I have just come back from a tool distributor who sells to mobile fitters. They want a hand-carried tool chest with a lidded compartment on top and three drawers below. They expect to take 20,000 a year. It sells from the lower to the middle of the market, so cost settles most arguments.

**Size and load**
- It rides in a van rack bay 600 mm wide, 280 mm deep and 350 mm high, with everything shut or folded.
- Each drawer holds a tool roll of 400 x 160 x 35 mm. The top compartment takes tools 75 mm high.
- Any drawer, or the top, may hold 10 kg. The whole chest carries 30 kg, lifted in one hand, with 30 mm clear under the grip for the fingers.
- Empty, it should weigh no more than 7 kg.

**Use**
- It is opened some twenty times a day with oily hands, in damp and dusty vans. It must shed dust but need not be watertight.
- A drawer opens at least 120 mm. On a bench, one fully loaded drawer may be right out with everything else empty, and the chest must not tip.
- The lid must stay open by itself.

**Security**
- Fitters use ordinary padlocks with 6 mm shackles. Padlocking the lid must also secure the drawers, against a 200 N pull on any one of them.
- People shut the lid with a drawer still out. They must be able to push it home afterwards without opening the lid again.

**Maker**
- A sheet-metal works with its own paint line. It cannot emboss more than 200 mm in one length, and its press brake cannot fold very narrow steps.
- Assembly is by hand, with no time for adjusting anything.

---

**What the loads ask**

Thirty kilograms of tools and a chest of nearly 8 kg weigh about 375 N, all on one handle. The handle has to sit on the lid, so the lid, hinge and latches are part of the lifting gear. The second case is a 10 kg drawer hanging out over the bench edge of an otherwise empty chest. The third is a thief's 200 N pull on a locked drawer.

**Filling the rack bay**

The case is 510 mm wide and 222 mm deep. Three drawers 45 mm deep sit at a pitch of 55 mm, with the top compartment above them from 192 mm up. The lid's top is at 300 mm.

Case and lid are 0.6 mm DC01 and the drawers 0.5 mm. The case and lid use about 0.83 m² of sheet, so going to 0.8 mm would add 0.83 m² x 0.2 mm x 7,850 kg/m³ = 1.3 kg. I take the thin sheet and stiffen it with folds, hems and low ribs in the lid.

A fixed handle would stand 368 mm high and miss the bay, so the handle folds 88 degrees either way. It lies between the lid's ribs, which run 72 mm from the middle. At 55 mm they would foul the folded grip by 0.3 mm.

**How far a drawer may open**

Plain folded runners are cheapest. With a 190 mm drawer 140 mm out, though, only 50 mm is still held and the load hangs 45 mm beyond the front. The runner forces then add up to about 274 N, and at a friction of 0.3 that is 82 N of drag on painted steel. Ball slides avoid this. They cost 13.2 mm of width a side, which leaves a drawer 456 mm wide between inner walls 482.4 mm apart.

Full-extension slides would put the load 94 mm out: 98 N x 94 mm = 9.2 Nm. The empty chest resists with roughly 75 N x 110 mm = 8 Nm, so it would tip. Slides that open 140 mm give 98 N x 44 mm = 4.3 Nm, and it stands.

The slides ask for 12.7 to 13.5 mm of side space. The 13.2 mm becomes 13.06 mm after two coats of powder. They rivet to two inner walls, so the case ends show no rivets.

**One padlocked lid for everything**

Three drawer locks mean three keys and three more fittings. A hinged cover over the drawers, 480 x 190 x 0.6 mm, adds 0.43 kg. Instead, one flat bar of 2.5 mm S355 stands behind the drawers with a hook for each. A sloping lug in the shut lid holds it down. When the lid opens, a spring lifts it 9 mm, which takes hooks that reach 4 mm down clear by 5 mm.

Rigid slots in the drawers would jam against the hooks if a drawer were shut late. Each drawer therefore carries a 0.5 mm spring-steel leaf with a slot in it. The leaf ducks under the hook's sloped nose and snaps back.

A 200 N pull on the middle drawer bends the bar between its lower guide and the tray: 200 x 64.5 x 111.5 / 176 = 8,170 Nmm, over a section of 60 mm³, or 136 MPa. An upper guide covers the bar and spring, so loose tools cannot block them.

**Lifting by the lid**

The handle is an 8 mm steel rod with a moulded TPE grip. Its ends turn inward under two drawn saddles. With the load spread over a 90 mm palm, the rod sees 187.5 N x 36.5 mm / 50.3 mm³ = 136 MPa. A jolt of twice the weight makes that 272 MPa, which would bend S235, so the rod is S355.

The grip's underside is 44 mm above the lid. If it were 9 mm lower, the outer fingers of a broad hand would have only about 21 mm above the saddles' crests.

The lid sheet cannot carry this alone, and a flat 20 x 0.8 mm strip under it has a section modulus of only 2 mm³. The strip becomes a channel 19 mm deep, welded to both skirts of the lid. It then sees 148 N x 100 mm / 139 mm³ = 106 MPa with the lid's help ignored. The jolt's 212 MPa could bend DC01, which may yield at 140 MPa, so the channels are HC340LA, which yields at 340 MPa or more.

**Latches that need no setting**

About half the load goes through the hinge and half through the front: 181 N, or 362 N in a jolt of twice the weight. Two toggle latches share it and hold down both ends of the lid, which is too wide for one. But one will be forgotten, so each loop must hold the jolt alone. In 1.8 mm spring wire its estimated elastic limit is 340 N, 22 N too little. In 2 mm wire it takes 340 N x (2 / 1.8)³ = 466 N.

Each has a loop of 2 mm spring wire that is drawn 0.9 mm. Wire and sheet take this up, so there is no screw to adjust. Shut, the loop's line of pull passes 2.2 mm inside the lever's pivot and holds the lever down. A 7 mm eye stands through the lever for the padlock.

**A lid that stands open**

The lid leans back to 100 degrees, where its own weight keeps it. Two folding stays hold it there. Their knees stop 30 degrees short of straight, so they fold when the lid comes forward. Shut, the front skirt rests on a ledge with an upstand behind it, which is there to keep dust out.

**Making it at 20,000 a year**

- *Case and lid:* blanked and pierced in dies, folded, spot welded and powder coated. The rim's step is too narrow for the brake, so the die forms it. The lid's ribs are 182 mm long, in pairs.
- *Drawer fronts:* roll formed, which asks for one section along the whole width. The aluminium pull strips are extruded, slid on and crimped.
- *Latch bases, levers, keepers and saddles:* pressed from DC01 and nickel plated, with generous radii.
- *Guides, brackets and stay links:* progressive dies.
- *Lock bar and catches:* flat blanks, tumbled.
- *Bought:* ball slides, piano hinge, rivets and washers. The slides are shorter than stock and must be ordered to size.

**Order of assembly**

1. Weld tray, front panel, inner walls and stay brackets into the shell, then the bottom with its lower guide. The inner walls stand on legs, so that electrodes reach the bottom's end seams.
2. Weld the lid and the drawers, then coat everything.
3. Feed in the lock bar from above, add its spring and rivet the upper guide over them.
4. Rivet in the slide channels and the latches.
5. Fit handle, saddles, keepers, hinge and stays to the lid. Rivet the lid and its stays to the case and spring the loops into their levers.
6. Finish the drawers and push them in. Tape on the badges and the warning plate.

**Check against the brief**

The buyer's answers on the weight and on tipping hold up the model's release, and so do the trials of the rod's bends and the latch loops, and the costing.

- Rack bay: met, at 511 x 246 x 319 mm with the handle folded. A hanging padlock adds to the depth, where 34 mm is left.
- Tool roll in a drawer: met, on a 452 x 185 mm liner with 42 mm above it. The drawer opens 140 mm, so a 160 mm roll has to be tilted out.
- Top compartment, 75 mm: met over most of the floor, with 88 mm under the lid's channels. The drawer lock takes about 35 x 30 mm at the back centre, and the stays about 15 mm at each end.
- 10 kg in a drawer: to be tested. The slides are rated at 15 kg. The floor should sag about 3 mm, and only 3.5 mm is free above the pull of the drawer below. The open slides' droop comes on top. It must be had from their maker, and if the two exceed 3.5 mm the floor needs pressed ribs.
- 10 kg in the top: to be tested.
- 30 kg carried: to be tested. Rod, channels and loops hold a jolt of twice the weight by the sums above, but the rod's tight bends need a trial in S355. Both latches must be shut before lifting. One will be forgotten, and each loop is sized to hold the jolt alone. Its 2 mm wire makes the lever stiffer and the loop harder to spring in than 1.8 mm would. Try both, then test the jolt on one latch.
- 30 mm for the fingers: met between the saddles, with 44 mm, but not surely above their crests, where the outer fingers of a broad hand go. There 44.2 - 14.1 = 30.1 mm leaves 0.1 mm for tolerances, so the rod must be made taller by those of its bends and grip.
- 7 kg empty: missed. I estimate 7.5 kg bare and 7.8 kg painted. The inner walls alone are about 0.4 kg of it. I see no cheap way to save 0.8 kg, so the buyer must be asked whether about 8 kg will do.
- Drawer opening, 120 mm: met, at 140 mm.
- Tipping: met with one loaded drawer out. With the roll at its front, 98 N x 58 mm and 1.1 Nm for the drawer's own weight make 6.8 Nm against 8 Nm. Two will tip it, and nothing prevents opening two. A printed plate above the drawers warns to open only one loaded drawer at a time. The buyer must say whether that is enough or an interlock is needed.
- Lid stays open: met. A hard push backwards lands on small stop tabs and is to be tested.
- 6 mm padlock: met, with a 7 mm eye on each latch. With one padlock the other latch still opens, so prying up that end must be tried, or two padlocks asked for.
- 200 N on a locked drawer: to be tested. The price of this lock is that the lid must be lifted before any drawer opens.
- Drawer pushed home late: to be tested, at an estimated 7 N.
- Dust, damp and daily use: to be tested. The lid's ends clear the ledge by 0.8 mm. For oily hands the grip's TPE must be an oil-resistant grade, which isn't chosen yet.
- Embossing, brake and no adjusting: met.
- Cost: not costed. Dies, slides and labour must be priced at 20,000 a year before release.

design.py (build123d, millimetres) builds the pieces and their assembly, and ends with product, the parts list, where each made piece names the folder of its shop programs. Its other words: bodies: what moves as one, the first standing still; joins: how the copies of a body hold; joints: a tree, each at 0 in the pose drawn; after: joints that move first; holds_by: the pair that keeps a setting, or hand, or load; stops: copies that meet at the end of a range; loops: pins that close a linkage; followers: pushed along until they touch; springs: their two ends; order: each copy with the way it comes from, and how far; show: about six seconds of the product at work; slack: loose by nature, but captive; limbs: a latch, tab or flap that bends as part of its piece; carries: the load of its use; yearly: how many are made in a year; spec: the ratings, loads, sizes and flows of such a product; turn: leaves its place by turning. Part 1 of 2:

FILE: design.py
"""Portable steel tool chest: a lidded top compartment over three drawers, which the shut lid locks."""
from math import asin, atan2, cos, degrees, hypot, radians, sin, tan

from build123d import *


# Case
WIDTH, DEPTH, CASE_H = 510, 222, 252
T = 0.6  # sheet of the case
BEND = 2 * T  # outside radius of a fold
SIDE, BACK, FOLD_Z = WIDTH / 2, DEPTH / 2, CASE_H - BEND
FACE = T - BACK  # y of the front panel and of the lid's front
POST, RAIL_H, OPENING_H = 12, 18, 191
FOOT = 1.5  # the bottom stands this far below the shell
LAP, HEM = 14, 3  # weld flanges and hems
LEDGE, UPSTAND = 3, 5  # the rim steps in under the lid
TRAY_Z = OPENING_H + T
RIVET_HOLE, BLIND_HOLE, SHOULDER_HOLE, SHANK_HOLE = 4.2, 3.4, 5.2, 3.2

# Drawers and slides
TD = 0.5  # sheet of the drawers
PAN_W, PAN_D, PAN_H = 456, 190, 45
DRAWER_Z = [25 + 55 * k for k in range(3)]
DRAWER_OUT = [96, 66, 36]
SHUT_Y, STROKE = 2 - BACK, 140
FRONT_W, FRONT_H = 478, 51
KICK, KICK_ANGLE = 4.5, 15  # the front flares at its foot
LIP_R, LIP_ANGLE, LIP_L, CURL_R, CURL_ANGLE = 4, 130, 10.5, 2, 230
TRIM_T, TRIM_PLAY, TRIM_RIBS, RIB_R, RIB_RISE = 1, 1.2, 4, 2.8, 0.3
SLIDE_H, SLIDE_L, SLIDE_GAP, SLIDE_T, BALL = 25, 190, 13.2, 1, 3  # standard side space 12.7 +0.8/-0 (1/2 inch): 13.06 once coated
SLIDE_Y, SLIDE_Z, RUNNER_H, RUNNER_L = SHUT_Y + 4, 22.5, 18, 186
WALL_X = PAN_W / 2 + SLIDE_GAP
WALL_RIVETS, PAN_RIVETS = (-70, 70), (30, 110, 175)  # y in the case; from the drawer's front
LEG_Y, LEG_W, LEG_H = (-60, 0, 60), 34, 24  # an electrode reaches the bottom's seams between the inner wall's legs
PILOT_X = 8  # the welding jig's pins pass through wall flanges, bottom and tray
PILOTS = [(s * (WALL_X - PILOT_X), y) for s in (-1, 1) for y in LEG_Y[::2]]
LINER_T = 2

# Piano hinge: one leaf outside the back, the other inside the lid
HINGE_L, LEAF_W, LEAF_T, PIN_D, KNUCKLE_D, KNUCKLE_L = 480, 12.5, 0.8, 1.8, 3.4, 20
HINGE_Y, HINGE_Z = BACK + KNUCKLE_D / 2, CASE_H - 0.5
HINGE_RIVETS, LEAF_HOLE = [90 * k - 225 for k in range(6)], 7.1  # x; from the pin

# Lid
TL, TOP, LID_R, LID_OPEN = 0.6, 300, 7, 100
LID_W, LID_BACK = WIDTH - 2 * TL, BACK + KNUCKLE_D + TL
LID_Y, LID_D = (FACE + LID_BACK) / 2, LID_BACK - FACE
LID_FLAT, FRONT_SKIRT, REAR_SKIRT = LID_D - 2 * LID_R, TOP - LID_R - CASE_H - 1.5 * TL, TOP - LID_R - HINGE_Z - 1
FLAP, TOP_NOTCH, SKIRT_NOTCH, CORNER_LIP = 11.5, 7, 5, 2.3  # the end flange is notched down to a lip at the round corners
END_L, END_R = LID_D - 4 * TL, LID_R - 2 * TL  # the flat inside that flange's folds
SEAM = 0.8  # the lid's ends clear the ledge: it shuts on its front edge alone
RIB_L, RIB_W, RIB_H, RIB_CORNER = 180, 14, 1.2, 4
RIBS = [(x, y) for x in (-92, 92) for y in (-72, 72)]  # an embossing punch is 200 long at most, so each rib is in two lengths; the folded grip lies inside them
STRIP_T, STRIP_W, STRIP_TAB = 0.8, 20, 12

# Lid stays: two links each, whose knee lies above the rim and stops short of straight so that it folds by itself
STAY_T, STAY_W, STAY_TAIL, STAY_TAB, STAY_PLAY, KNEE_ANGLE, JOGGLE_ANGLE = 1.5, 12, 15, 3.5, 0.2, 30, 10
STAY_FOOT, STAY_HEAD, HAT_T, HAT_H, HAT_L = Vector(0, -30, 241), Vector(0, -34, 277), 1, 10, 18
STAY_X, HINGE = SIDE - T - HAT_H - (STAY_T + STAY_PLAY) / 2, Vector(0, HINGE_Y, HINGE_Z)
STAY_SHUT, STAY_SPAN = STAY_HEAD - STAY_FOOT, HINGE + (STAY_HEAD - HINGE).rotate(Axis.X, -LID_OPEN) - STAY_FOOT
STAY_L = STAY_SPAN.length / 2 / cos(radians(KNEE_ANGLE / 2))
STAY_LEAN, STAY_TILT = degrees(asin(STAY_SHUT.length / 2 / STAY_L)), degrees(atan2(-STAY_SHUT.Y, STAY_SHUT.Z))
STAY_DIP = 4.5  # the lower link first sinks by this angle
KNEE = STAY_FOOT + Vector(0, STAY_L, 0).rotate(Axis.X, STAY_TILT + STAY_LEAN)

# Drawer lock: the shut lid holds the bar's hooks down in a spring catch behind each drawer; a spring lifts them out
CATCH_T, CATCH_W, CATCH_LAP, CATCH_SLOT, BRIDGE, LOCK_PLAY = 0.5, 26, 44, 8, 3.5, 1.5
CATCH_RIVETS, CATCH_ROOT, CATCH_BEND = [(-6.5, -35), (6.5, -35)], -32, 6  # from the drawer's back; degrees that it ducks
HOOK_H, BARB, NOSE, TENON, PLUNGER = 8, 4, 9, 7, 8
NOSE_Y = SHUT_Y + PAN_D + LOCK_PLAY
BAR_T, BAR_Y, BAR_BACK, PLUNGER_Y = 2.5, NOSE_Y + NOSE + BRIDGE + 2 * LOCK_PLAY, BACK - T - 0.4, NOSE_Y + 8.5
BAR_TRAVEL, OVERTRAVEL = 9, 1.5
SPRING_D, SPRING_WIRE, SPRING_COILS, SPRING_FREE, SPRING_L = 10, 0.8, 8, 35, 20
SPRING_AT = Vector(0, (NOSE_Y + BAR_BACK) / 2, TRAY_Z + T)
GUIDE_T, GUIDE_H, GUIDE_L, GUIDE_PLAY = 1.2, 16, 40, 0.4
GUIDE_Y = BACK - 2 - GUIDE_L / 2
COVER_T, COVER_W, COVER_H = 0.8, 13.6, 52  # the upper guide encloses bar and spring
COVER_Z, GUIDE_RIVETS = TRAY_Z + T + COVER_H / 2, (-12.5, 12.5)
LUG_T, LUG_W, LUG_L, LUG_Z, LUG_SLOPE = 1.5, 24, 31, HINGE_Z + LEAF_W + 3, 20
LUG_BEND = Vector(0, LID_BACK - TL - 2 * LUG_T, LUG_Z)  # the centre of its fold
PLUNGER_Z = LUG_Z - (LUG_BEND.Y - PLUNGER_Y) * tan(radians(LUG_SLOPE)) - (2 * LUG_T + PLUNGER / 2) / cos(radians(LUG_SLOPE))

# Handle: x and z from the middle of its pivot line
PIVOT_Z, ROD_D, ROD_R, HANDLE_FOLD = TOP + 8.2, 8, 9, 88
ROD_PATH = [(42, 0), (70.5, 0), (66, 29), (45, 48.5)]
GRIP = [  # sections: inner edge, outer edge, thickness
    ((65.5, -7.8), (72, -7.8), 3.5), ((62.5, -6), (75.5, -6), 10.5), ((61.8, -1), (77, -1), 15.6), ((61.8, 6), (76.3, 8.5), 15.8),
    ((57.5, 26.5), (70.3, 32), 15.5), ((48, 36), (58.5, 46.5), 15.5), ((34, 39.5), (41, 57), 16.5), ((17, 37), (20, 59.5), 17.5), ((0, 36), (0, 60), 18)]
SADDLE_T, SADDLE_X, SADDLE_L, SADDLE_PLAY = 1, 61, 28, 0.3
SADDLE_RISE, SADDLE_LAND = 0.6, 4  # the hood's crest steps down at its mouth, where the rod bears
SADDLE_FLANGE, SADDLE_HOLES = (32, 37), [(-13, -11.5), (-13, 11.5)]

# Latches: x across, y up from the lid's seam, z out from the front
LATCH_X, LT, PAD_H, PAD_R = (-165, 165), 0.8, 3, 2.4
SHIELD = [(19, -1.2, 3), (19, -17.5, 4), (14.3, -22.5, 10), (12.3, -35, 10), (4, -41.5, 10)]  # x, y, corner radius
KEEPER_W, KEEPER_H, KEEPER_Y, BASE_RIVET_Y, LATCH_RIVET_X = 38, 14.4, 8, -13.5, (-13.4, 13.4)
HOOK_W, HOOK_OUT = 11.4, 10.2
PRELOAD, NIP = 0.9, 0.2  # the loop's draw, which wire and sheet take up; the rivets' shoulders are shorter than the pads
LEVER_PIVOT, LOOP_PIVOT, LOOP_SEAT = (-10, 8.3), (-20.3, 6.3), (13, 5.5)  # y, z: shut, the loop lies 2.2 past dead centre
BRACKET_T, BRACKET_W, EYE, EYE_D = 1, 8.8, (-29.5, 13.8), 7  # for a padlock shackle to 6.35 (1/4 inch)
LEVER_W, LEVER_OUT, LEVER_TIP, CROWN_R, CROWN_ANGLE, TAB_R, TAB_ANGLE = 11.2, 12.6, -44, 55, 27, 3, 70
WIRE_D, LOOP_W, LOOP_PLAY, PIVOT_D, LEVER_OPEN, LEVER_NOSE = 2, 18, 0.7, 3, 90, -8.5
LOOP_R, LOOP_BEND, LOOP_TIP = 1.8 * WIRE_D, 120, 1.5  # the loop's ends hook up behind the lever's flanges, so that its pull draws them in and can't spread them
LOOP_UP, LOOP_LEAD = (Vector(0, *LOOP_SEAT) - Vector(0, *LOOP_PIVOT)).normalized(), LOOP_R * tan(radians(LOOP_BEND / 2))
LOOP_HEEL = Vector(LOOP_W / 2, *LOOP_PIVOT) + LOOP_UP * (LOOP_R - LOOP_LEAD)
LOOP_END = LOOP_HEEL - (Vector(sin(radians(LOOP_BEND)), 0, 0) + LOOP_UP * cos(radians(LOOP_BEND))) * (LOOP_LEAD + LOOP_TIP)
LOOP_PATH = [LOOP_END, LOOP_HEEL, (LOOP_W / 2, *LOOP_SEAT)]
LEVER_SIDE = [(LEVER_NOSE, 14), (LEVER_NOSE, 10.8), (-6.3, 8.8), (-7.5, 5), (-17, PAD_H + 0.1), (-37.5, PAD_H + 0.1), (-48, 12), (-48, 14)]  # y, z: its flanges land on the base
LEVER_HOLES = [(*LEVER_PIVOT, PIVOT_D + 0.2), (LOOP_PIVOT[0] - LOOP_PLAY / 2, LOOP_PIVOT[1], WIRE_D + LOOP_PLAY)]  # the loop pulls on its holes' upper edge
EYE_SLOT = (EYE[0] + 0.3, BRACKET_T + 1.2, EYE_D + 7.4)  # y, width, length

# Badges
CASE_BADGE, DRAWER_BADGE, BADGE_T = (116, 26), (68, 25), 2.2
CASE_BADGE_AT, DRAWER_BADGE_AT = (0, FACE, 221), (-177, 0, 20.5)
WARNING, WARNING_T, WARNING_AT = (70, 26), 0.5, (102, FACE, 221)  # between case badge and latch

X, Y, Z = Vector(1, 0, 0), Vector(0, 1, 0), Vector(0, 0, 1)
LOW, HIGH = (Align.CENTER, Align.MIN), (Align.CENTER, Align.MAX)


def edge(at, out, inside):
    """The middle of a sheet's edge: y points out of the sheet, z through it."""
    return Plane(at, x_dir=out.cross(inside), z_dir=inside).location


def flange(at, width, angle, length=0, t=T, r=None, corner=0):
    """Folds a flange from an edge (a positive angle toward its z) and gives the flange's free edge."""
    centre = t + (r or t) if angle > 0 else -(r or t)
    wall = Pos(0, 0, centre) * Rot(angle, 0, 0) * Pos(0, 0, -centre)
    with BuildPart() as fold:
        with BuildSketch(Plane.XZ):
            Rectangle(width, t, align=LOW)
        revolve(axis=Axis((0, 0, centre), X * angle), revolution_arc=abs(angle))
        if length:
            with BuildSketch(wall) as leaf:
                Rectangle(width, length, align=LOW)
                if corner:
                    fillet(leaf.vertices().group_by(Axis.Y)[-1], corner)
            extrude(amount=t)
    add(at * fold.part)
    return at * wall * Pos(0, length)


def beside(at, x, y):
    """The side edge of a flange, at x and y from its free edge."""
    return at * Pos(x, y) * Rot(0, 0, -90 if x > 0 else 90)


def rim(at, width):
    """Ledge and hemmed upstand on which the lid shuts."""
    ledge = flange(at, width, 90, LEDGE)
    flange(flange(ledge, width, -90, UPSTAND), width, 180, HEM, r=T / 2)


def hat(width, height, length, t):
    """A bridge on two weld feet."""
    with BuildPart() as bridge:
        with Locations((0, 0, height - t / 2)):
            Box(width - 4 * t, length, t)
        for s in (-1, 1):
            wall = flange(edge((s * (width / 2 - 2 * t), 0, height), s * X, -Z), length, 90, height - 4 * t, t)
            flange(wall, length, -90, 10, t, corner=2)
    return bridge.part


def make_shell():
    height, mid = FOLD_Z - FOOT, (FOLD_Z + FOOT) / 2
    with BuildPart() as shell:
        with BuildSketch(Plane.XZ.offset(-BACK)):
            with Locations((0, mid)):
                Rectangle(WIDTH - 2 * BEND, height)
            with Locations([(x, HINGE_Z - LEAF_HOLE) for x in HINGE_RIVETS] + [(x, COVER_Z) for x in GUIDE_RIVETS]):
                Circle(BLIND_HOLE / 2, mode=Mode.SUBTRACT)
        extrude(amount=T)
        for s in (-1, 1):
            end = flange(edge((s * (SIDE - BEND), BACK, mid), s * X, -Y), height, 90, DEPTH - 2 * BEND)
            flange(end, height, 90, POST - BEND)
            rim(edge((s * SIDE, 0, FOLD_Z), Z, -s * X), DEPTH - 14)
            flange(edge((s * (SIDE - POST + 4), -BACK, FOLD_Z), Z, Y), 8, 90, LEDGE)
    return shell.part


def make_bottom():
    width, length = WIDTH - 2 * (T + BEND), DEPTH - 2 * T - BEND
    with BuildPart() as bottom:
        with BuildSketch():
            with Locations((0, FACE)):
                Rectangle(width, length, align=LOW)
            with Locations(PILOTS):
                Circle(BLIND_HOLE / 2, mode=Mode.SUBTRACT)
        extrude(amount=T)
        for s in (-1, 1):
            flange(edge((s * width / 2, 0, 0), s * X, Z), length - 32, 90, LAP, corner=2)
        flange(edge((0, FACE + length, 0), Y, Z), width - 3, 90, LAP, corner=2)
        rail = flange(edge((0, FACE, 0), -Y, Z), width - 1, 90, RAIL_H - 2 * BEND, corner=1)  # laps over the posts
        flange(rail, 2 * WALL_X - 1, 90, 10)
    return bottom.part


def make_front_panel():
    width, low = WIDTH - 4, OPENING_H + BEND
    with BuildPart() as panel:
        with BuildSketch(Plane.XZ.offset(-FACE)):
            with Locations((0, low)):
                Rectangle(width, FOLD_Z - low, align=LOW)
            with Locations([(x + dx, CASE_H + BASE_RIVET_Y) for x in LATCH_X for dx in LATCH_RIVET_X]):
                Circle(SHANK_HOLE / 2, mode=Mode.SUBTRACT)
        extrude(amount=-T)
        rim(edge((0, FACE, FOLD_Z), Z, Y), WIDTH - 2 * POST - 1)
        flange(edge((0, FACE, low), -Z, Y), width, 90, 20, corner=2)  # carries the tray
    return panel.part


def make_tray():
    width, front, back = WIDTH - 2 * (T + BEND), FACE + 8, BACK - T - BEND
    with BuildPart() as tray:
        with BuildSketch(Plane.XY.offset(TRAY_Z)):
            with Locations((0, front)):
                Rectangle(width, back - front, align=LOW)
            with Locations((0, back)):  # the lock bar and its hooks pass here
                Rectangle(BAR_T + 2, back - NOSE_Y + GUIDE_PLAY, align=HIGH, mode=Mode.SUBTRACT)
            with Locations(PILOTS):
                Circle(BLIND_HOLE / 2, mode=Mode.SUBTRACT)
        extrude(amount=T)
        for s in (-1, 1):
            flange(edge((s * width / 2, (front + back) / 2, TRAY_Z), s * X, Z), back - front - 3, 90, LAP, corner=2)
            flange(edge((s * (width / 4 + 9), back, TRAY_Z), Y, Z), width / 2 - 21, 90, LAP, corner=2)
    return tray.part


def make_inner_wall():
    length, low, high = DEPTH - 10, T + BEND, TRAY_Z - BEND
    with BuildPart() as wall:
        with BuildSketch(Plane.YZ):
            with Locations((0, LEG_H)):
                Rectangle(length, high - LEG_H, align=LOW)
            with Locations([(y, low) for y in LEG_Y]):
                Rectangle(LEG_W, LEG_H, align=LOW)
            with Locations([(y, z + SLIDE_Z) for y in WALL_RIVETS for z in DRAWER_Z]):
                Circle(BLIND_HOLE / 2, mode=Mode.SUBTRACT)
        extrude(amount=T)
        for y in LEG_Y:
            flange(edge((T, y, low), -Z, -X), LEG_W, 90, LAP, corner=2)
        flange(edge((T, 0, high), Z, -X), length - 40, 90, LAP, corner=2)
        for s in (-1, 1):
            flange(edge((T, s * length / 2, (LEG_H + high) / 2), s * Y, -X), high - LEG_H - 6, -90, 10, corner=2)
        with Locations([(-PILOT_X, y, TRAY_Z) for y in LEG_Y[::2]]):
            Hole(BLIND_HOLE / 2)
    return wall.part


def make_lower_guide():
    with BuildPart() as guide:
        add(hat(16, GUIDE_H, GUIDE_L, GUIDE_T))
        with Locations((0, BAR_Y + TENON / 2 - GUIDE_Y, GUIDE_H)):
            Box(BAR_T + 2 * GUIDE_PLAY, TENON + 2 * GUIDE_PLAY, 2 * GUIDE_T, mode=Mode.SUBTRACT)
    return guide.part


def make_upper_guide():  # z points forward from the back wall
    wall = BACK - T
    depth = wall - NOSE_Y + GUIDE_PLAY + COVER_T
    with BuildPart() as guide:
        add(hat(COVER_W, depth, COVER_H, COVER_T))
        flange(edge((0, COVER_H / 2, depth), Y, -Z), COVER_W - 4 * COVER_T - 1, 90, depth - 2 * COVER_T - 0.5, COVER_T, corner=1)
        with Locations((0, COVER_H / 2, wall - PLUNGER_Y)):
            Box(BAR_T + 2 * GUIDE_PLAY, 6 * COVER_T, PLUNGER + 2 * GUIDE_PLAY, mode=Mode.SUBTRACT)
        with Locations([(x, 0, COVER_T) for x in GUIDE_RIVETS]):
            Hole(BLIND_HOLE / 2, COVER_T)
    return guide.part


def make_lock_bar():
    tip, seat = T + 2 * OVERTRAVEL, T + GUIDE_H + OVERTRAVEL
    sill, shoulder = TRAY_Z - BAR_TRAVEL - 1, COVER_Z + COVER_H / 2 + COVER_T - BAR_TRAVEL  # the shoulder stops under the upper guide's roof
    with BuildPart() as bar:
        with BuildSketch(Plane.YZ):
            Polygon((BAR_Y, tip), (BAR_Y + TENON, tip), (BAR_Y + TENON, seat), (BAR_BACK, seat), (BAR_BACK, shoulder), (NOSE_Y, shoulder), (NOSE_Y, sill), (BAR_Y, sill - 16))
            with Locations((PLUNGER_Y, PLUNGER_Z)):
                Circle(PLUNGER / 2)
                Rectangle(PLUNGER, PLUNGER_Z - shoulder, align=HIGH)
            with Locations((SPRING_AT.Y, sill)):  # the spring's window
                RectangleRounded(SPRING_D + 1.6, SPRING_AT.Z + SPRING_L - sill, 0.8, align=LOW, mode=Mode.SUBTRACT)
            with Locations([(NOSE_Y, z + TD) for z in DRAWER_Z]):  # a closing drawer's catch ducks under the sloped nose
                Polygon((0, HOOK_H + OVERTRAVEL), (0, OVERTRAVEL), (NOSE - 0.7, -BARB), (NOSE, -BARB), (NOSE, OVERTRAVEL), (BAR_Y - NOSE_Y, OVERTRAVEL), (BAR_Y - NOSE_Y, HOOK_H + OVERTRAVEL))
        extrude(amount=BAR_T / 2, both=True)
    return bar.part


def make_lock_spring():
    with BuildPart() as spring:
        with BuildSketch():
            Circle(SPRING_D / 2)
            Circle(SPRING_D / 2 - SPRING_WIRE, mode=Mode.SUBTRACT)
        extrude(amount=SPRING_L)
    return spring.part


def make_drawer_catch():  # a leaf under the drawer, from its back
    reach = NOSE + 2 * LOCK_PLAY
    with BuildPart() as catch:
        with BuildSketch():
            with Locations((0, -CATCH_LAP)):
                RectangleRounded(CATCH_W, CATCH_LAP + reach + BRIDGE, 3, align=LOW)
            RectangleRounded(CATCH_SLOT, reach, 0.8, align=LOW, mode=Mode.SUBTRACT)
            with Locations(CATCH_RIVETS):
                Circle(SHANK_HOLE / 2, mode=Mode.SUBTRACT)
        extrude(amount=-CATCH_T)
    return catch.part


def make_stay_bracket():
    with BuildPart() as bracket:
        add(hat(16, HAT_H, HAT_L, HAT_T))
        with Locations((0, 0, HAT_H)):
            Hole(BLIND_HOLE / 2, HAT_T)
    return bracket.part


def make_stay_link():  # from the knee; the other link's edge lands on the tab, and a joggle brings both eyes into one plane
    knee, joggle, arm = radians(KNEE_ANGLE), radians(JOGGLE_ANGLE), STAY_L - 20
    stop = (STAY_TAIL + STAY_T / 2) * tan(knee) - STAY_W / 2 / cos(knee)
    ramp = ((STAY_T + STAY_PLAY) / 2 - 3 * STAY_T * (1 - cos(joggle))) / sin(joggle)
    with BuildPart() as link:
        with BuildSketch():
            Polygon((-arm, -STAY_W / 2), (0, -STAY_W / 2), (STAY_TAIL, stop - STAY_TAB), (STAY_TAIL, stop), (0, STAY_W / 2), (-arm, STAY_W / 2))
            Circle(STAY_W / 2)
            Circle(SHOULDER_HOLE / 2, mode=Mode.SUBTRACT)
        extrude(amount=STAY_T)
        flange(edge((STAY_TAIL, stop - STAY_TAB / 2, 0), X, Z), STAY_TAB, 90, 2, STAY_T, corner=0.8)
        neck = flange(flange(edge((-arm, 0, 0), -X, Z), STAY_W, JOGGLE_ANGLE, ramp, STAY_T), STAY_W, -JOGGLE_ANGLE, t=STAY_T)
        reach = STAY_L + neck.position.X
        with BuildSketch(neck * Pos(0, reach)):
            Rectangle(STAY_W, reach, align=HIGH)
            Circle(STAY_W / 2)
            Circle(SHOULDER_HOLE / 2, mode=Mode.SUBTRACT)
        extrude(amount=STAY_T)
    return link.part

def make_lid():
    with BuildPart() as lid:
        with Locations((0, LID_Y, TOP - TL / 2)):
            Box(LID_W, LID_FLAT, TL)
        for z, mode in ((TOP, Mode.ADD), (TOP - TL, Mode.SUBTRACT)):
            with BuildSketch(Plane.XY.offset(z)):
                with Locations([(x, LID_Y + y) for x, y in RIBS]):
                    RectangleRounded(RIB_L + 2 * RIB_H, RIB_W + 2 * RIB_H, RIB_CORNER + RIB_H)
            extrude(amount=RIB_H, taper=45, mode=mode)
        for way, length in ((-1, FRONT_SKIRT), (1, REAR_SKIRT)):
            skirt = flange(edge((0, LID_Y + way * LID_FLAT / 2, TOP), way * Y, -Z), LID_W, 90, length, TL, LID_R - TL)
            for s in (-1, 1):
                flange(beside(skirt, s * LID_W / 2, (SKIRT_NOTCH - length) / 2), length - SKIRT_NOTCH, 90, FLAP - 3, TL, corner=5)
            flange(edge((way * LID_W / 2, LID_Y, TOP), way * X, -Z), LID_FLAT - 2 * TOP_NOTCH, 90, FLAP, TL, corner=5)
            with BuildSketch(Plane.YZ.offset(way * (SIDE + TL / 2))):  # the corner lips are horns of the top's flap
                with Locations((LID_Y, TOP - 2 * TL)):
                    RectangleRounded(END_L, FRONT_SKIRT, END_R, align=HIGH)
                offset(amount=-CORNER_LIP, mode=Mode.SUBTRACT)
                split(bisect_by=Plane.ZX.offset(TOP - LID_R - SKIRT_NOTCH + TL / 2))
            extrude(amount=TL / 2, both=True)
        flange(edge((0, FACE, TOP - LID_R - FRONT_SKIRT), -Z, Y), LID_W - 6, 180, HEM, TL, TL / 2)
        with Locations([(s * (SADDLE_X + x), LID_Y + y, TOP) for s in (-1, 1) for x, y in SADDLE_HOLES]):
            Hole(RIVET_HOLE / 2, TL)
        with Locations(Plane.XZ.offset(-FACE)):
            with Locations([(x + dx, CASE_H + KEEPER_Y) for x in LATCH_X for dx in LATCH_RIVET_X]):
                Hole(SHANK_HOLE / 2, TL)
        with Locations(Plane.XZ.offset(-LID_BACK)):
            with Locations([(x, HINGE_Z + LEAF_HOLE) for x in HINGE_RIVETS]):
                Hole(BLIND_HOLE / 2, TL)
    return lid.part


def make_lid_end():
    low, ear = CASE_H + SEAM + 1.5 * T, TL - 0.1
    with BuildPart() as end:
        with BuildSketch(Plane.YZ) as plate:
            with Locations((0, TOP - TL - 0.1)):  # ears close the lid's round corners
                Rectangle(END_L + 2 * ear, END_R + ear + SKIRT_NOTCH - TL, align=HIGH)
                Rectangle(LID_FLAT - 2 * (TOP_NOTCH - TL), ear, align=HIGH, mode=Mode.SUBTRACT)
            fillet([plate.vertices().group_by(Axis.Y)[-1].sort_by(Axis.X)[k] for k in (0, -1)], END_R + ear)
            with Locations((0, low)):
                Rectangle(END_L, TOP - LID_R - low, align=LOW)
        extrude(amount=-T)
        flange(edge((0, 0, low), -Z, -X), END_L - 10, 180, HEM, r=T / 2)
    return end.part


def make_backing_strip():  # a channel whose legs are welded to both skirts of the lid
    span = LID_D - 2 * TL - 4 * STRIP_T
    with BuildPart() as strip:
        with BuildSketch():
            Rectangle(STRIP_W, LID_FLAT)
            with Locations([(0, y) for _, y in SADDLE_HOLES]):
                Circle(RIVET_HOLE / 2, mode=Mode.SUBTRACT)
        extrude(amount=-STRIP_T)
        for s in (-1, 1):
            leg = flange(edge((s * STRIP_W / 2, 0, 0), s * X, -Z), LID_FLAT, 90, LID_R - 2 * STRIP_T, STRIP_T)
            with Locations(leg):
                Box(span, STRIP_TAB, STRIP_T, align=(*LOW, Align.MIN))
            for way in (-1, 1):
                flange(beside(leg, way * span / 2, STRIP_TAB / 2), STRIP_TAB, -90, STRIP_TAB, STRIP_T, corner=3)
    return strip.part


def make_lid_lug():  # its sloping shelf presses the lock bar down
    with BuildPart() as lug:
        with BuildSketch(Plane.XZ) as foot:
            Rectangle(LUG_W, 20, align=LOW)
            fillet(foot.vertices().group_by(Axis.Y)[-1], 3)
        extrude(amount=LUG_T)
        flange(edge((0, 0, 0), -Z, -Y), LUG_W, 90 - LUG_SLOPE, LUG_L, LUG_T, corner=3)
    return lug.part


def hinge_leaf(s):
    """The fixed (-1) or the moving (1) leaf, around the pin."""
    with BuildPart() as leaf:
        with Locations((0, s * (KNUCKLE_D - LEAF_T) / 2, s * LEAF_W / 2)):
            Box(HINGE_L, LEAF_T, LEAF_W)
        Cylinder(KNUCKLE_D / 2, HINGE_L, rotation=(0, 90, 0))
        with Locations((s * KNUCKLE_L / 2, 0, 0)):
            with GridLocations(2 * KNUCKLE_L, 0, HINGE_L // (2 * KNUCKLE_L), 1):
                Box(KNUCKLE_L + 0.2, KNUCKLE_D + 0.6, KNUCKLE_D + 0.6, mode=Mode.SUBTRACT)
        with Locations([Pos(x, 0, s * LEAF_HOLE) * Rot(90, 0, 0) for x in HINGE_RIVETS]):
            Hole(BLIND_HOLE / 2)
        Cylinder(PIN_D / 2 + 0.03 * (s > 0), HINGE_L, rotation=(0, 90, 0), mode=Mode.SUBTRACT if s > 0 else Mode.ADD)
    return leaf.part


def make_fixed_leaf():
    return hinge_leaf(-1)


def make_moving_leaf():
    return hinge_leaf(1)


def make_drawer_pan():
    width, length, side_l, wall = PAN_W - 4 * TD, PAN_D - 3 * TD, PAN_D - 6 * TD - 0.05, PAN_H - 3.5 * TD
    with BuildPart() as pan:
        with BuildSketch(Plane.XY.offset(TD)):
            with Locations((0, TD)):
                Rectangle(width, length, align=LOW)
            with Locations([(x, PAN_D + y) for x, y in CATCH_RIVETS]):
                Circle(SHANK_HOLE / 2, mode=Mode.SUBTRACT)
        extrude(amount=TD)
        back = flange(edge((0, TD + length, TD), Y, Z), width - 2, 90, wall, TD)
        flange(back, width - 2 * LAP - 6, 180, HEM, TD, TD / 2)
        for s in (-1, 1):
            side = flange(edge((s * width / 2, 3 * TD + side_l / 2, TD), s * X, Z), side_l, 90, wall, TD)
            flange(side, side_l - 4, 180, HEM, TD, TD / 2)
            for way in (-1, 1):  # weld tabs for front and back
                flange(beside(side, way * side_l / 2, -wall / 2), wall - 3, 90, LAP, TD, corner=2)
        with BuildSketch(Plane.YZ):
            with Locations([(y, SLIDE_Z) for y in PAN_RIVETS]):
                Circle(RIVET_HOLE / 2)
        extrude(amount=PAN_W, both=True, mode=Mode.SUBTRACT)
    return pan.part


def make_drawer_front():
    kick = radians(KICK_ANGLE)
    low, high = 3 * TD * sin(kick) + KICK * cos(kick) + 2 * TD, FRONT_H - LIP_R - TD
    with BuildPart() as front:
        with BuildSketch(Plane.XZ):
            with Locations((0, low)):
                Rectangle(FRONT_W, high - low, align=LOW)
        extrude(amount=-TD)
        foot = flange(edge((0, 0, low), -Z, Y), FRONT_W, -KICK_ANGLE, KICK, TD)
        flange(foot, FRONT_W, 90 + KICK_ANGLE, 10, TD)
        lip = flange(edge((0, 0, high), Z, Y), FRONT_W, -LIP_ANGLE, LIP_L, TD, LIP_R)
        flange(lip, FRONT_W, -CURL_ANGLE, t=TD, r=CURL_R)
    return front.part


def make_pull_trim(play=0):
    """Around the axis of the lip's bend; it starts a little ahead of the crest. Until it is crimped, its hook has play."""
    mean = CURL_R + TD + TRIM_T / 2
    with BuildPart() as trim:
        crest = Rot(LIP_ANGLE - 35, 0, 0) * edge((0, LIP_R + TD, 0), Z, Y)
        nose = flange(crest, FRONT_W, -35, LIP_L, TRIM_T, LIP_R + TD)
        flange(nose, FRONT_W, -(CURL_ANGLE + 10) * mean / (mean + play / 2), t=TRIM_T, r=CURL_R + TD + play / 2)
        with BuildSketch(nose * Plane.YZ.location):
            with Locations([(-(k + 0.5) * LIP_L / TRIM_RIBS, TRIM_T + RIB_RISE - RIB_R) for k in range(TRIM_RIBS)]):
                Circle(RIB_R)
            with Locations((-LIP_L / 2, TRIM_T)):
                Rectangle(2 * LIP_L, 2 * RIB_R, align=HIGH, mode=Mode.SUBTRACT)
        extrude(amount=FRONT_W / 2, both=True)
    return trim.part


def make_liner():
    with BuildPart() as liner:
        with BuildSketch():
            RectangleRounded(PAN_W - 4, PAN_D - 5, 3)
        extrude(amount=LINER_T)
    return liner.part


def make_slide_channel():
    with BuildPart() as channel:
        with BuildSketch(Plane.XZ):
            with Locations((-5.5, 0)):
                RectangleRounded(11, SLIDE_H, 3.5)
                RectangleRounded(11 - 2 * SLIDE_T, SLIDE_H - 2 * SLIDE_T, 2.5, mode=Mode.SUBTRACT)
            with Locations((-11, 0)):
                Rectangle(6, RUNNER_H + 3, mode=Mode.SUBTRACT)
        extrude(amount=-SLIDE_L)
        with Locations([(-6, 25, s * (RUNNER_H + BALL - 0.5) / 2) for s in (-1, 1)]):
            Cylinder(BALL / 2, 40, rotation=(90, 0, 0))  # the caged rows of balls
        with Locations((-4.5, (RUNNER_L + SLIDE_L) / 2, 0)):
            Box(9, SLIDE_L - RUNNER_L, RUNNER_H - 1)  # bumper and detent
        with Locations([Pos(0, y - SLIDE_Y, 0) * Rot(0, 90, 0) for y in WALL_RIVETS]):
            Hole(BLIND_HOLE / 2, SLIDE_T)
    return channel.part


def make_slide_runner():
    with BuildPart() as runner:
        with BuildSketch(Plane.XZ):
            with Locations((10 - SLIDE_GAP, 0)):
                RectangleRounded(20, RUNNER_H, 2)
                RectangleRounded(20 - 2 * SLIDE_T, RUNNER_H - 2 * SLIDE_T, 1, mode=Mode.SUBTRACT)
            with Locations((6.5, 0)):
                Rectangle(20, SLIDE_H, mode=Mode.SUBTRACT)
            with Locations([(-6, s * (RUNNER_H + BALL - 0.5) / 2) for s in (-1, 1)]):
                Circle(BALL / 2 + 0.05, mode=Mode.SUBTRACT)
        extrude(amount=-RUNNER_L)
        with Locations([Pos(-SLIDE_GAP, y + SHUT_Y - SLIDE_Y, 0) * Rot(0, 90, 0) for y in PAN_RIVETS]):
            Hole(RIVET_HOLE / 2, SLIDE_T)
        with Locations((SLIDE_T - SLIDE_GAP + 1.5, STROKE - 5, 0)):
            Box(3, 36, 6)  # the release lever, in reach at full stroke
    return runner.part


def both_sides(half):
    return half + [(-x, *rest) for x, *rest in reversed(half)]


def bent_wire(points, d, r):
    with BuildPart() as wire:
        with BuildLine() as path:
            FilletPolyline(points, radius=r)
        with BuildSketch(Plane(path.wire() @ 0, z_dir=path.wire() % 0)):
            Circle(d / 2)
        sweep(path=path.wire())
    return wire.part


def make_handle_rod():
    return bent_wire([(x, 0, z) for x, z in both_sides(ROD_PATH)], ROD_D, ROD_R)


def grip_body():
    mirrored = [((-a, b), (-c, d), thick) for (a, b), (c, d), thick in reversed(GRIP[:-1])]
    with BuildPart() as body:
        for (a, b), (c, d), thick in GRIP + mirrored:
            with BuildSketch(edge(((a + c) / 2, 0, (b + d) / 2), Vector(c - a, 0, d - b), Vector(b - d, 0, c - a))):
                Circle(0.5)
                scale(by=(thick, hypot(c - a, d - b), 1))
        loft()
    return body.part


def make_handle_grip():
    with BuildPart() as grip:
        add(grip_body())
        add(make_handle_rod(), mode=Mode.SUBTRACT)
    return grip.part


def saddle_form(inset):
    """The saddle's outside (inset 0) or inside (inset one thickness), its mouth at x = 0."""
    half = ROD_D / 2 + SADDLE_PLAY + SADDLE_T - inset
    land = PIVOT_Z - TOP + half
    with BuildPart() as form:
        with BuildSketch(Plane.XZ) as side:
            with Locations((20, -5)):
                Rectangle(SADDLE_L + 20 - inset, land + SADDLE_RISE + 5, align=(Align.MAX, Align.MIN))
            fillet(side.vertices().group_by(Axis.X)[0].sort_by(Axis.Y)[-1], 10 - inset)
        extrude(amount=half, both=True)
        fillet([e for e in form.edges() if abs(e.center().Y) > 1 and e.center().Z > -4 and e.center().X < 19], half - 0.3)
        with BuildSketch(Plane.XZ):
            with Locations((-SADDLE_LAND - 2 - inset, land)):
                RectangleRounded(30, 10, 2 + inset, align=Align.MIN)
        extrude(amount=half, both=True, mode=Mode.SUBTRACT)
        with Locations((-15, 0, SADDLE_T - inset - 5)):
            Box(70, 70, 10)
        fillet([e for e in form.edges().filter_by_position(Axis.Z, SADDLE_T - inset - 0.1, SADDLE_T - inset + 0.1) if abs(e.center().Y) < 10 and -40 < e.center().X < 19], 1.5 + inset)
    return form.part


def make_saddle():
    with BuildPart() as saddle:
        with BuildSketch() as outline:
            Rectangle(*SADDLE_FLANGE, align=(Align.MAX, Align.CENTER))
            fillet(outline.vertices().group_by(Axis.X)[0], 16)
            fillet(outline.vertices().group_by(Axis.X)[-1], 8)
            with Locations(SADDLE_HOLES):
                Circle(RIVET_HOLE / 2, mode=Mode.SUBTRACT)
        extrude(amount=20)
        add(saddle_form(0), mode=Mode.INTERSECT)
        add(saddle_form(SADDLE_T), mode=Mode.SUBTRACT)
    return saddle.part


def pad_form(half, inset):
    """A shallow pan with a round rim: its outside (inset 0) or inside (inset one thickness)."""
    with BuildPart() as pad:
        with BuildSketch() as outline:
            Polygon(both_sides([(x, y) for x, y, _ in half]))
            for x, y, r in half:
                fillet([v for v in outline.vertices() if hypot(abs(v.X) - x, v.Y - y) < 0.01], r)
            if inset:
                offset(amount=-inset)
        extrude(amount=PAD_H - inset, dir=Z)
        fillet(pad.edges().group_by(Axis.Z)[-1], PAD_R - inset)
    return pad.part


def make_latch_base():
    with BuildPart() as base:
        add(pad_form(SHIELD, 0))
        add(pad_form(SHIELD, LT), mode=Mode.SUBTRACT)
        with Locations([(x, BASE_RIVET_Y, PAD_H) for x in LATCH_RIVET_X]):
            Hole(SHOULDER_HOLE / 2)
    return base.part


def keeper_form(inset):
    root = HOOK_W / 2 + PAD_R - LT
    with BuildPart() as form:
        add(pad_form([(KEEPER_W / 2, KEEPER_Y + s * KEEPER_H / 2, 4) for s in (1, -1)], inset))
        with BuildSketch(Plane.XZ.offset(-KEEPER_Y)) as hat:
            Polygon(both_sides([(root + 0.5, 0), (root + 0.5, PAD_H - inset), (HOOK_W / 2 - inset, PAD_H - inset), (HOOK_W / 2 - inset, HOOK_OUT - inset)]))
            fillet(hat.vertices().group_by(Axis.Y)[-1], PAD_R - inset)
            fillet(hat.vertices().group_by(Axis.Y)[1].filter_by_position(Axis.X, -HOOK_W / 2, HOOK_W / 2), PAD_R - LT + inset)
        extrude(amount=KEEPER_H, both=True)
    return form.part


def make_keeper():
    seat, low = LOOP_SEAT[0] - WIRE_D / 2 + PRELOAD, KEEPER_Y - KEEPER_H / 2
    with BuildPart() as keeper:
        with BuildSketch():
            with Locations((0, KEEPER_Y)):
                Rectangle(KEEPER_W + 2, KEEPER_H)
            for s in (-1, 1):  # reliefs between hook and rims
                with Locations((s * (HOOK_W / 2 + 1.5), seat)):
                    Rectangle(3.6, KEEPER_H, align=LOW, mode=Mode.SUBTRACT)
                with Locations((s * (HOOK_W / 2 + 2.5), low)):
                    Rectangle(1.6, 2 * PAD_R + 0.4, mode=Mode.SUBTRACT)
            with Locations([(x, KEEPER_Y) for x in LATCH_RIVET_X]):
                Circle(SHOULDER_HOLE / 2, mode=Mode.SUBTRACT)
        extrude(amount=HOOK_OUT + 1)
        add(keeper_form(0), mode=Mode.INTERSECT)
        add(keeper_form(LT), mode=Mode.SUBTRACT)
        with Locations((0, seat, 0)):  # the loop's seat, behind the hook's lip
            Box(HOOK_W + 1, KEEPER_H, LOOP_SEAT[1] + WIRE_D / 2 + 0.2, align=(*LOW, Align.MIN), mode=Mode.SUBTRACT)
    return keeper.part


def make_latch_bracket():
    t, (py, pz), ey = BRACKET_T, LEVER_PIVOT, EYE[0]
    half, root, ear, eye = BRACKET_W / 2 - 2 * t, PAD_H + 2 * t, 2.7, EYE_D / 2 + 2
    stop = pz - (LEVER_NOSE - py)  # the open lever's nose lands on a shoulder of each ear
    with BuildPart() as bracket:
        with BuildSketch(Plane.XY.offset(PAD_H)):
            Polygon((-half, -3.5), (-half, py - 5), (-half - 2, py - 7), (-half - 2, ey - eye), (-1.5 * t, ey - eye), (-1.5 * t, ey + eye + 1.5), (half, ey + eye + 1.5), (half, -3.5))
        extrude(amount=t)
        hood = flange(edge((0, -3.5, PAD_H), Y, Z), 2 * half, 90, t=t)
        with Locations(hood):
            Box(HOOK_W, HOOK_OUT - root - 2 * t, t, align=(*LOW, Align.MIN))
        flange(hood * Pos(0, HOOK_OUT - root - 2 * t), HOOK_W, 90, 1.5, t)
        for x, s, (y, z), r, hole, shoulder in (*[(s * half, s, LEVER_PIVOT, ear, PIVOT_D + 0.1, 2.3) for s in (-1, 1)], (-1.5 * t, 1, EYE, eye, EYE_D, 0)):
            wall = flange(edge((x, y + shoulder / 2, PAD_H), s * X, Z), 2 * r + shoulder, 90, stop - root, t)
            with BuildSketch(wall * Pos(s * shoulder / 2, z - stop)):
                Circle(r)
                Rectangle(2 * r, z - stop, align=HIGH)
            extrude(amount=t)
            with BuildSketch(Plane.YZ.offset(x + s * t)):
                with Locations((y, z)):
                    Circle(hole / 2)
            extrude(amount=s * t, mode=Mode.SUBTRACT)
    return bracket.part


def lever_form(inset):
    """The lever's outside (inset 0) or inside: a crowned channel that runs out into the thumb tab."""
    crest = LEVER_PIVOT[0] - 1
    with BuildPart() as form:
        with BuildSketch(Plane.YZ):
            with BuildLine():
                nose = Line((-inset, LEVER_OUT - inset), (crest, LEVER_OUT - inset))
                crown = JernArc(nose @ 1, nose % 1, CROWN_R - inset, CROWN_ANGLE)
                hollow = JernArc(crown @ 1, crown % 1, TAB_R + inset, -TAB_ANGLE)
                tab = Line(hollow @ 1, hollow @ 1 + hollow % 1 * (14 - 3 * inset))
                Polyline(tab @ 1, ((tab @ 1).X, 0), (-inset, 0), nose @ 0)
            make_face()
        extrude(amount=LEVER_W / 2 - inset, both=True)
        fillet([e for e in form.edges() if abs(e.center().X) > 1 and min((e @ 0).Z, (e @ 1).Z) > 1], PAD_R - inset)
    return form.part


def make_latch_lever():
    with BuildPart() as lever:
        with BuildSketch(Plane.YZ):
            with BuildLine():
                FilletPolyline(LEVER_SIDE, radius=1.5)
                Line(LEVER_SIDE[-1], LEVER_SIDE[0])
            make_face()
            for y, z, d in LEVER_HOLES:
                with Locations((y, z)):
                    Circle(d / 2, mode=Mode.SUBTRACT)
        extrude(amount=LEVER_W, both=True)
        with BuildSketch():
            with Locations((0, LEVER_TIP)):
                RectangleRounded(LEVER_W + 0.4, 50, 5.5, align=LOW)
            with Locations((0, EYE_SLOT[0])):
                RectangleRounded(*EYE_SLOT[1:], 0.5, mode=Mode.SUBTRACT)
        extrude(amount=2 * LEVER_OUT, mode=Mode.INTERSECT)
        add(lever_form(0), mode=Mode.INTERSECT)
        add(lever_form(LT), mode=Mode.SUBTRACT)
    return lever.part


def make_latch_loop():
    return bent_wire(both_sides(LOOP_PATH), WIRE_D, LOOP_R)


def badge(size):
    with BuildPart() as plate:
        with BuildSketch():
            RectangleRounded(*size, 3)
        extrude(amount=BADGE_T + 0.5, taper=3)
        with BuildSketch(Plane.XY.offset(BADGE_T + 0.5)):  # the field inside a raised border
            RectangleRounded(size[0] - 3, size[1] - 3, 1.8)
        extrude(amount=-0.5, taper=10, mode=Mode.SUBTRACT)
        fillet(plate.edges().filter_by_position(Axis.Z, BADGE_T - 0.1, BADGE_T + 0.1), 0.55)
    return plate.part


def make_case_badge():
    return badge(CASE_BADGE)


def make_drawer_badge():
    return badge(DRAWER_BADGE)


def make_warning_plate():  # printed: open only one loaded drawer at a time
    with BuildPart() as plate:
        with BuildSketch():
            RectangleRounded(*WARNING, 3)
        extrude(amount=WARNING_T)
    return plate.part


def rivet(d, grip, head, tail, bore=0, shoulder=0):
    """A rivet as set; head and tail are diameter and height, and the grip counts a shoulder's length."""
    with BuildPart() as part:
        with BuildSketch(Plane.XZ):
            with BuildLine():
                Polyline((head[0] / 2, 0), (d / 2, 0), (d / 2, -grip), (tail[0] / 2, -grip))
                TangentArc((0, head[1]), (head[0] / 2, 0), tangent=(1, 0))
                TangentArc((0, -grip - tail[1]), (tail[0] / 2, -grip), tangent=(1, 0))
                Line((0, head[1]), (0, -grip - tail[1]))
            make_face()
        revolve(axis=Axis.Z)
        if shoulder:
            Cylinder(SHOULDER_HOLE / 2 - 0.1, shoulder, align=(Align.CENTER, *HIGH))
        if bore:
            with Locations((0, 0, -grip - tail[1])):
                Hole(bore / 2, 2)
    return part.part


def make_blind_rivet(grip, head=6.7, shoulder=0):
    with BuildPart() as part:
        with BuildSketch(Plane.XZ):
            Polygon((1, 1.3), (2.2, 1.05), (head / 2, 0.45), (head / 2, 0), (1.6, 0), (1.6, -grip), (2, -grip), (2.3, -grip - 0.4),
                    (2.3, -grip - 1.8), (1.7, -grip - 3.2), (1.2, -grip - 4.4), (0, -grip - 4.4), (0, 0.4), (1, 0.4))
        revolve(axis=Axis.Z)
        if shoulder:
            Cylinder(SHOULDER_HOLE / 2 - 0.1, shoulder, align=(Align.CENTER, *HIGH))
    return part.part


def make_knee_washer():  # ISO 7089 M3
    with BuildPart() as washer:
        with BuildSketch():
            Circle(3.5)
            Circle(1.6, mode=Mode.SUBTRACT)
        extrude(amount=0.5)
    return washer.part


if __name__ == "__main__":
    eye, knee = STAY_T + STAY_PLAY, 2 * STAY_T + 1.5 * STAY_PLAY  # the stay rivets' shoulders
    latch_rivet, knee_rivet = [rivet(3, grip, (7, 2.4), (4.6, 0.8), 2.1, shoulder) for grip, shoulder in ((PAD_H + T, PAD_H - NIP), (knee + 0.5, knee))]

    saddle_rivet, catch_rivet = rivet(4, SADDLE_T + TL + STRIP_T, (7, 1.2), (6, 1), 2.8), rivet(3, TD + CATCH_T, (5.2, 0.9), (4.6, 0.8), 2.1)

    pivot_rivet, runner_rivet = rivet(PIVOT_D, LEVER_W + 0.2, (5.2, 1.5), (4.6, 0.8), 2.1), rivet(4, SLIDE_T + TD, (7, 2.4), (7, 2.4))
    channel_rivet, guide_rivet, hinge_rivet = [make_blind_rivet(t + T) for t in (SLIDE_T, COVER_T, LEAF_T)]
    stay_rivet, washer = make_blind_rivet(eye + HAT_T, 9.5, eye), make_knee_washer()
    stay_bracket, link, catch = make_stay_bracket(), make_stay_link(), make_drawer_catch()
    inner_wall, lid_end, strip, saddle = make_inner_wall(), make_lid_end(), make_backing_strip(), make_saddle()
    keeper, base, bracket, lever, loop = make_keeper(), make_latch_base(), make_latch_bracket(), make_latch_lever(), make_latch_loop()
    pan, front, trim, liner = make_drawer_pan(), make_drawer_front(), make_pull_trim(), make_liner()
    channel, runner = make_slide_channel(), make_slide_runner()
    ends = [Rot(0, 0, 180), Rot(0, 0, 0)]
    latches = [Pos(x, FACE, CASE_H) * Rot(90, 0, 0) for x in LATCH_X]
    saddles = [Pos(0, LID_Y, TOP) * end * Pos(SADDLE_X, 0, 0) for end in ends]
    anchors = [Plane(at + s * (SIDE - T) * X, x_dir=Y, z_dir=-s * X).location for at in (STAY_FOOT, STAY_HEAD) for s in (-1, 1)]
    knees = [Plane(KNEE + x * X, x_dir=Y, z_dir=X).location * Rot(0, 0, STAY_TILT) for x in (-STAY_X, STAY_X)]
    leaves = [(BACK + LEAF_T, HINGE_Z - LEAF_HOLE), (LID_BACK, HINGE_Z + LEAF_HOLE)]
    drawers = [Pos(0, SHUT_Y - out, z) for z, out in zip(DRAWER_Z, DRAWER_OUT)]
    sides = [Pos(0, 0, SLIDE_Z) * Rot(0, turn, 0) * Pos(WALL_X, 0, 0) for turn in (180, 0)]
    assembly = Compound(children=[
        Location() * make_shell(),  # Shell-1
        Location() * make_bottom(),  # Bottom-1
        Location() * make_front_panel(),  # Front panel-1
        Location() * make_tray(),  # Tray-1
        *[end * Pos(WALL_X, 0, 0) * inner_wall for end in ends],  # Inner wall
        Pos(0, GUIDE_Y, T) * make_lower_guide(),  # Lower guide-1
        Location() * make_lock_bar(),  # Lock bar-1
        Pos(SPRING_AT) * make_lock_spring(),  # Lock spring-1
        Pos(0, BACK - T, COVER_Z) * Rot(90, 0, 0) * make_upper_guide(),  # Upper guide-1
        *[Pos(x, BACK, COVER_Z) * Rot(-90, 0, 0) * guide_rivet for x in GUIDE_RIVETS],  # Guide rivet
        Location() * make_lid(),  # Lid-1
        *[Pos(0, LID_Y, 0) * end * Pos(SIDE, 0, 0) * lid_end for end in ends],  # Lid end
        *[at * Pos(SADDLE_HOLES[0][0], 0, -TL) * strip for at in saddles],  # Backing strip
        Pos(0, LID_BACK - TL, LUG_Z) * make_lid_lug(),  # Lid lug-1
        Pos(HINGE) * make_fixed_leaf(),  # Fixed leaf-1
        Pos(HINGE) * make_moving_leaf(),  # Moving leaf-1
        *[Pos(x, y, z) * Rot(-90, 0, 0) * hinge_rivet for y, z in leaves for x in HINGE_RIVETS],  # Hinge rivet
        *[at * stay_bracket for at in anchors],  # Stay bracket
        *[at * Rot(turn, 0, 0) * Rot(0, 0, STAY_LEAN) * Pos(0, 0, -STAY_T - STAY_PLAY / 2) * link for at in knees for turn in (0, 180)],  # Stay link
        *[at * Pos(0, 0, knee / 2) * knee_rivet for at in knees],  # Knee rivet
        *[at * Pos(0, 0, -knee / 2 - 0.5) * washer for at in knees],  # Knee washer
        *[at * Pos(0, 0, HAT_H + eye) * stay_rivet for at in anchors],  # Stay rivet
        Pos(0, LID_Y, PIVOT_Z) * make_handle_rod(),  # Handle rod-1
        Pos(0, LID_Y, PIVOT_Z) * make_handle_grip(),  # Handle grip-1
        *[at * saddle for at in saddles],  # Saddle
        *[at * Pos(x, y, SADDLE_T) * saddle_rivet for at in saddles for x, y in SADDLE_HOLES],  # Saddle rivet
        *[at * keeper for at in latches],  # Keeper
        *[at * base for at in latches],  # Latch base
        *[at * bracket for at in latches],  # Latch bracket
        *[at * lever for at in latches],  # Latch lever
        *[at * loop for at in latches],  # Latch loop
        *[at * Pos(LEVER_W / 2 + 0.1, *LEVER_PIVOT) * Rot(0, 90, 0) * pivot_rivet for at in latches],  # Pivot rivet
        *[at * Pos(x, KEEPER_Y, PAD_H) * latch_rivet for at in latches for x in LATCH_RIVET_X],  # Keeper rivet
        *[at * Pos(x, BASE_RIVET_Y, PAD_H) * latch_rivet for at in latches for x in LATCH_RIVET_X],  # Base rivet
        *[at * pan for at in drawers],  # Drawer pan
        *[at * front for at in drawers],  # Drawer front
        *[at * Pos(0, PAN_D, TD) * catch for at in drawers],  # Drawer catch
        *[at * Pos(x, PAN_D + y, 2 * TD) * catch_rivet for at in drawers for x, y in CATCH_RIVETS],  # Catch rivet
        *[at * Pos(0, -LIP_R, FRONT_H - LIP_R - TD) * trim for at in drawers],  # Pull trim
        *[at * Pos(0, PAN_D / 2, 2 * TD) * liner for at in drawers],  # Liner
        *[Pos(0, SLIDE_Y, z) * side * channel for z in DRAWER_Z for side in sides],  # Slide channel
        *[at * side * Pos(0, SLIDE_Y - SHUT_Y, 0) * runner for at in drawers for side in sides],  # Slide runner
        *[Pos(0, y, z) * side * Pos(-SLIDE_T, 0, 0) * Rot(0, -90, 0) * channel_rivet for z in DRAWER_Z for side in sides for y in WALL_RIVETS],  # Channel rivet
        *[at * side * Pos(SLIDE_T - SLIDE_GAP, y, 0) * Rot(0, 90, 0) * runner_rivet for at in drawers for side in sides for y in PAN_RIVETS],  # Runner rivet
        Pos(CASE_BADGE_AT) * Rot(90, 0, 0) * make_case_badge(),  # Case badge-1
        drawers[0] * Pos(DRAWER_BADGE_AT) * Rot(90, 0, 0) * make_drawer_badge(),  # Drawer badge-1
        Pos(WARNING_AT) * Rot(90, 0, 0) * make_warning_plate(),  # Warning plate-1
    ])


def copies(name, count, group=0):
    return [f"{name}-{group * count + k + 1}" for k in range(count)]


def made(material, finish, *names, **more):
    return {name: {"folder": name.lower().replace(" ", "_"), "material": material, "finish": finish, **more} for name in names}


def put(names, way, travel):
    return {"put": names, "from": list(way), "travel": travel}


def drawer_steps(k):
    n, rivets = k + 1, copies("Runner rivet", 6, k)
    left, right = copies("Slide runner", 2, k)
    return [{"put": [f"Drawer pan-{n}"]}, put([f"Drawer front-{n}"], -Y, 30), put([f"Drawer catch-{n}"], -Z, 20), put(copies("Catch rivet", 2, k), Z, 10),
            put([f"Pull trim-{n}"], X, FRONT_W + 10), put([left], -X, 20), put([right], X, 20), put(rivets[:3], -X, 20), put(rivets[3:], X, 20), put([f"Liner-{n}"], Z, 60)]


def latch_steps(n):
    return [{"put": [f"Latch base-{n}"]}, put([f"Latch bracket-{n}"], -Y, 20), put([f"Latch lever-{n}"], -Y, 25), put([f"Pivot rivet-{n}"], X, 20)]


def stay_steps(n, inward):
    lower, upper = copies("Stay link", 2, n - 1)
    return [{"group": f"stay {n}", "steps": [{"put": [lower]}, put([upper], X, 20), put([f"Knee washer-{n}"], -X, 20), put([f"Knee rivet-{n}"], X, 20)]},
            put([f"@stay {n}"], -Z, 50), put([f"Stay rivet-{n + 2}"], inward, 20)]


STEEL, RED, GREY, BRIGHT = "steel DC01", "#b5182a paint", "#5f6361 paint", "nickel"
SLIDE = {"bought": "partial-extension ball slide 25 x 190, opens 140, hold-in detent, release lever, 15 kg", "material": "zinc steel", "finish": "zinc steel"}  # shorter than stock slides: ordered to size
RIVET = {"material": "mild steel", "finish": BRIGHT, "grams": 0.6, "set": True}
BLIND = {**RIVET, "bought": "steel blind rivet 3.2 x 6, dome, zinc steel, grip 0.5 to 3", "finish": "zinc steel"}
PIANO = {"bought": "piano hinge 25 x 0.8, 480 long, steel, reverse assembly, holes every 90", "material": "zinc steel", "finish": "zinc steel"}
SHOULDER = {**RIVET, "bought": "semi-tubular shoulder rivet 3 x 2.5, shoulder 5 x 2.8, round head, steel", "grams": 1}
LATCHED, EASED, UNLATCHED = [{"lever 1": lever, "lever 2": lever, "loop 1": loop, "loop 2": loop} for lever, loop in ((0, 0), (80, 56), (80, 120))]
STAYS = [(1, -STAY_X), (2, STAY_X)]

product = {
    "name": "Three-drawer portable tool chest",
    "yearly": 20000,
    "pieces": {
        **made(STEEL, RED, "Shell", "Bottom", "Front panel", "Tray", "Inner wall", "Lower guide", "Lid", "Lid end", "Lid lug", "Stay bracket"),
        **made("steel HC340LA", RED, "Backing strip"),
        **made(STEEL, GREY, "Drawer pan", "Drawer front"),
        **made(STEEL, BRIGHT, "Saddle", "Keeper", "Latch base", "Latch bracket", "Latch lever"),
        **made(STEEL, "zinc steel", "Upper guide", "Stay link"),
        **made("structural steel S355", "zinc steel", "Lock bar", "Handle rod"),
        **made("stainless spring steel 301", "stainless steel", "Latch loop", flexible=True),
        **made("stainless spring steel 301", "stainless steel", "Drawer catch"),
        **made("stainless steel 304", "stainless steel", "Lock spring"),
        **made("aluminium 6063-T6", "aluminium", "Pull trim", set=True),
        **made("foam", "black foam", "Liner"),
        **made("TPE", "#2c2c2c plastic", "Handle grip"),
        **made("ABS", "black plastic", "Case badge", "Drawer badge"),
        **made("ABS", "#f2c200 plastic", "Warning plate"),
        "Slide channel": {**SLIDE, "grams": 52}, "Slide runner": {**SLIDE, "grams": 38}, "Channel rivet": BLIND, "Guide rivet": BLIND,
        "Fixed leaf": {**PIANO, "grams": 59}, "Moving leaf": {**PIANO, "grams": 50}, "Hinge rivet": BLIND,
        "Keeper rivet": SHOULDER, "Base rivet": SHOULDER,
        "Knee rivet": {**SHOULDER, "bought": "semi-tubular shoulder rivet 3 x 2.5, shoulder 5 x 3.3, round head, steel"},
        "Knee washer": {"bought": "ISO7089 M3"},
        "Stay rivet": {**BLIND, "bought": "steel blind shoulder rivet 3.2, shoulder 5 x 1.7, head 9.5, zinc steel, grip 0.5 to 1.5"},
        "Saddle rivet": {**RIVET, "bought": "semi-tubular rivet 4 x 5, oval head, steel, grips 2.6"},
        "Catch rivet": {**RIVET, "bought": "semi-tubular rivet 3 x 3, oval head, steel, grips 1.2", "grams": 0.13},
        "Pivot rivet": {**RIVET, "bought": "semi-tubular rivet 3 x 13, oval head, steel, grips 11.4"},
        "Runner rivet": {"bought": "RIVET 4x1.5", "finish": BRIGHT},
    },
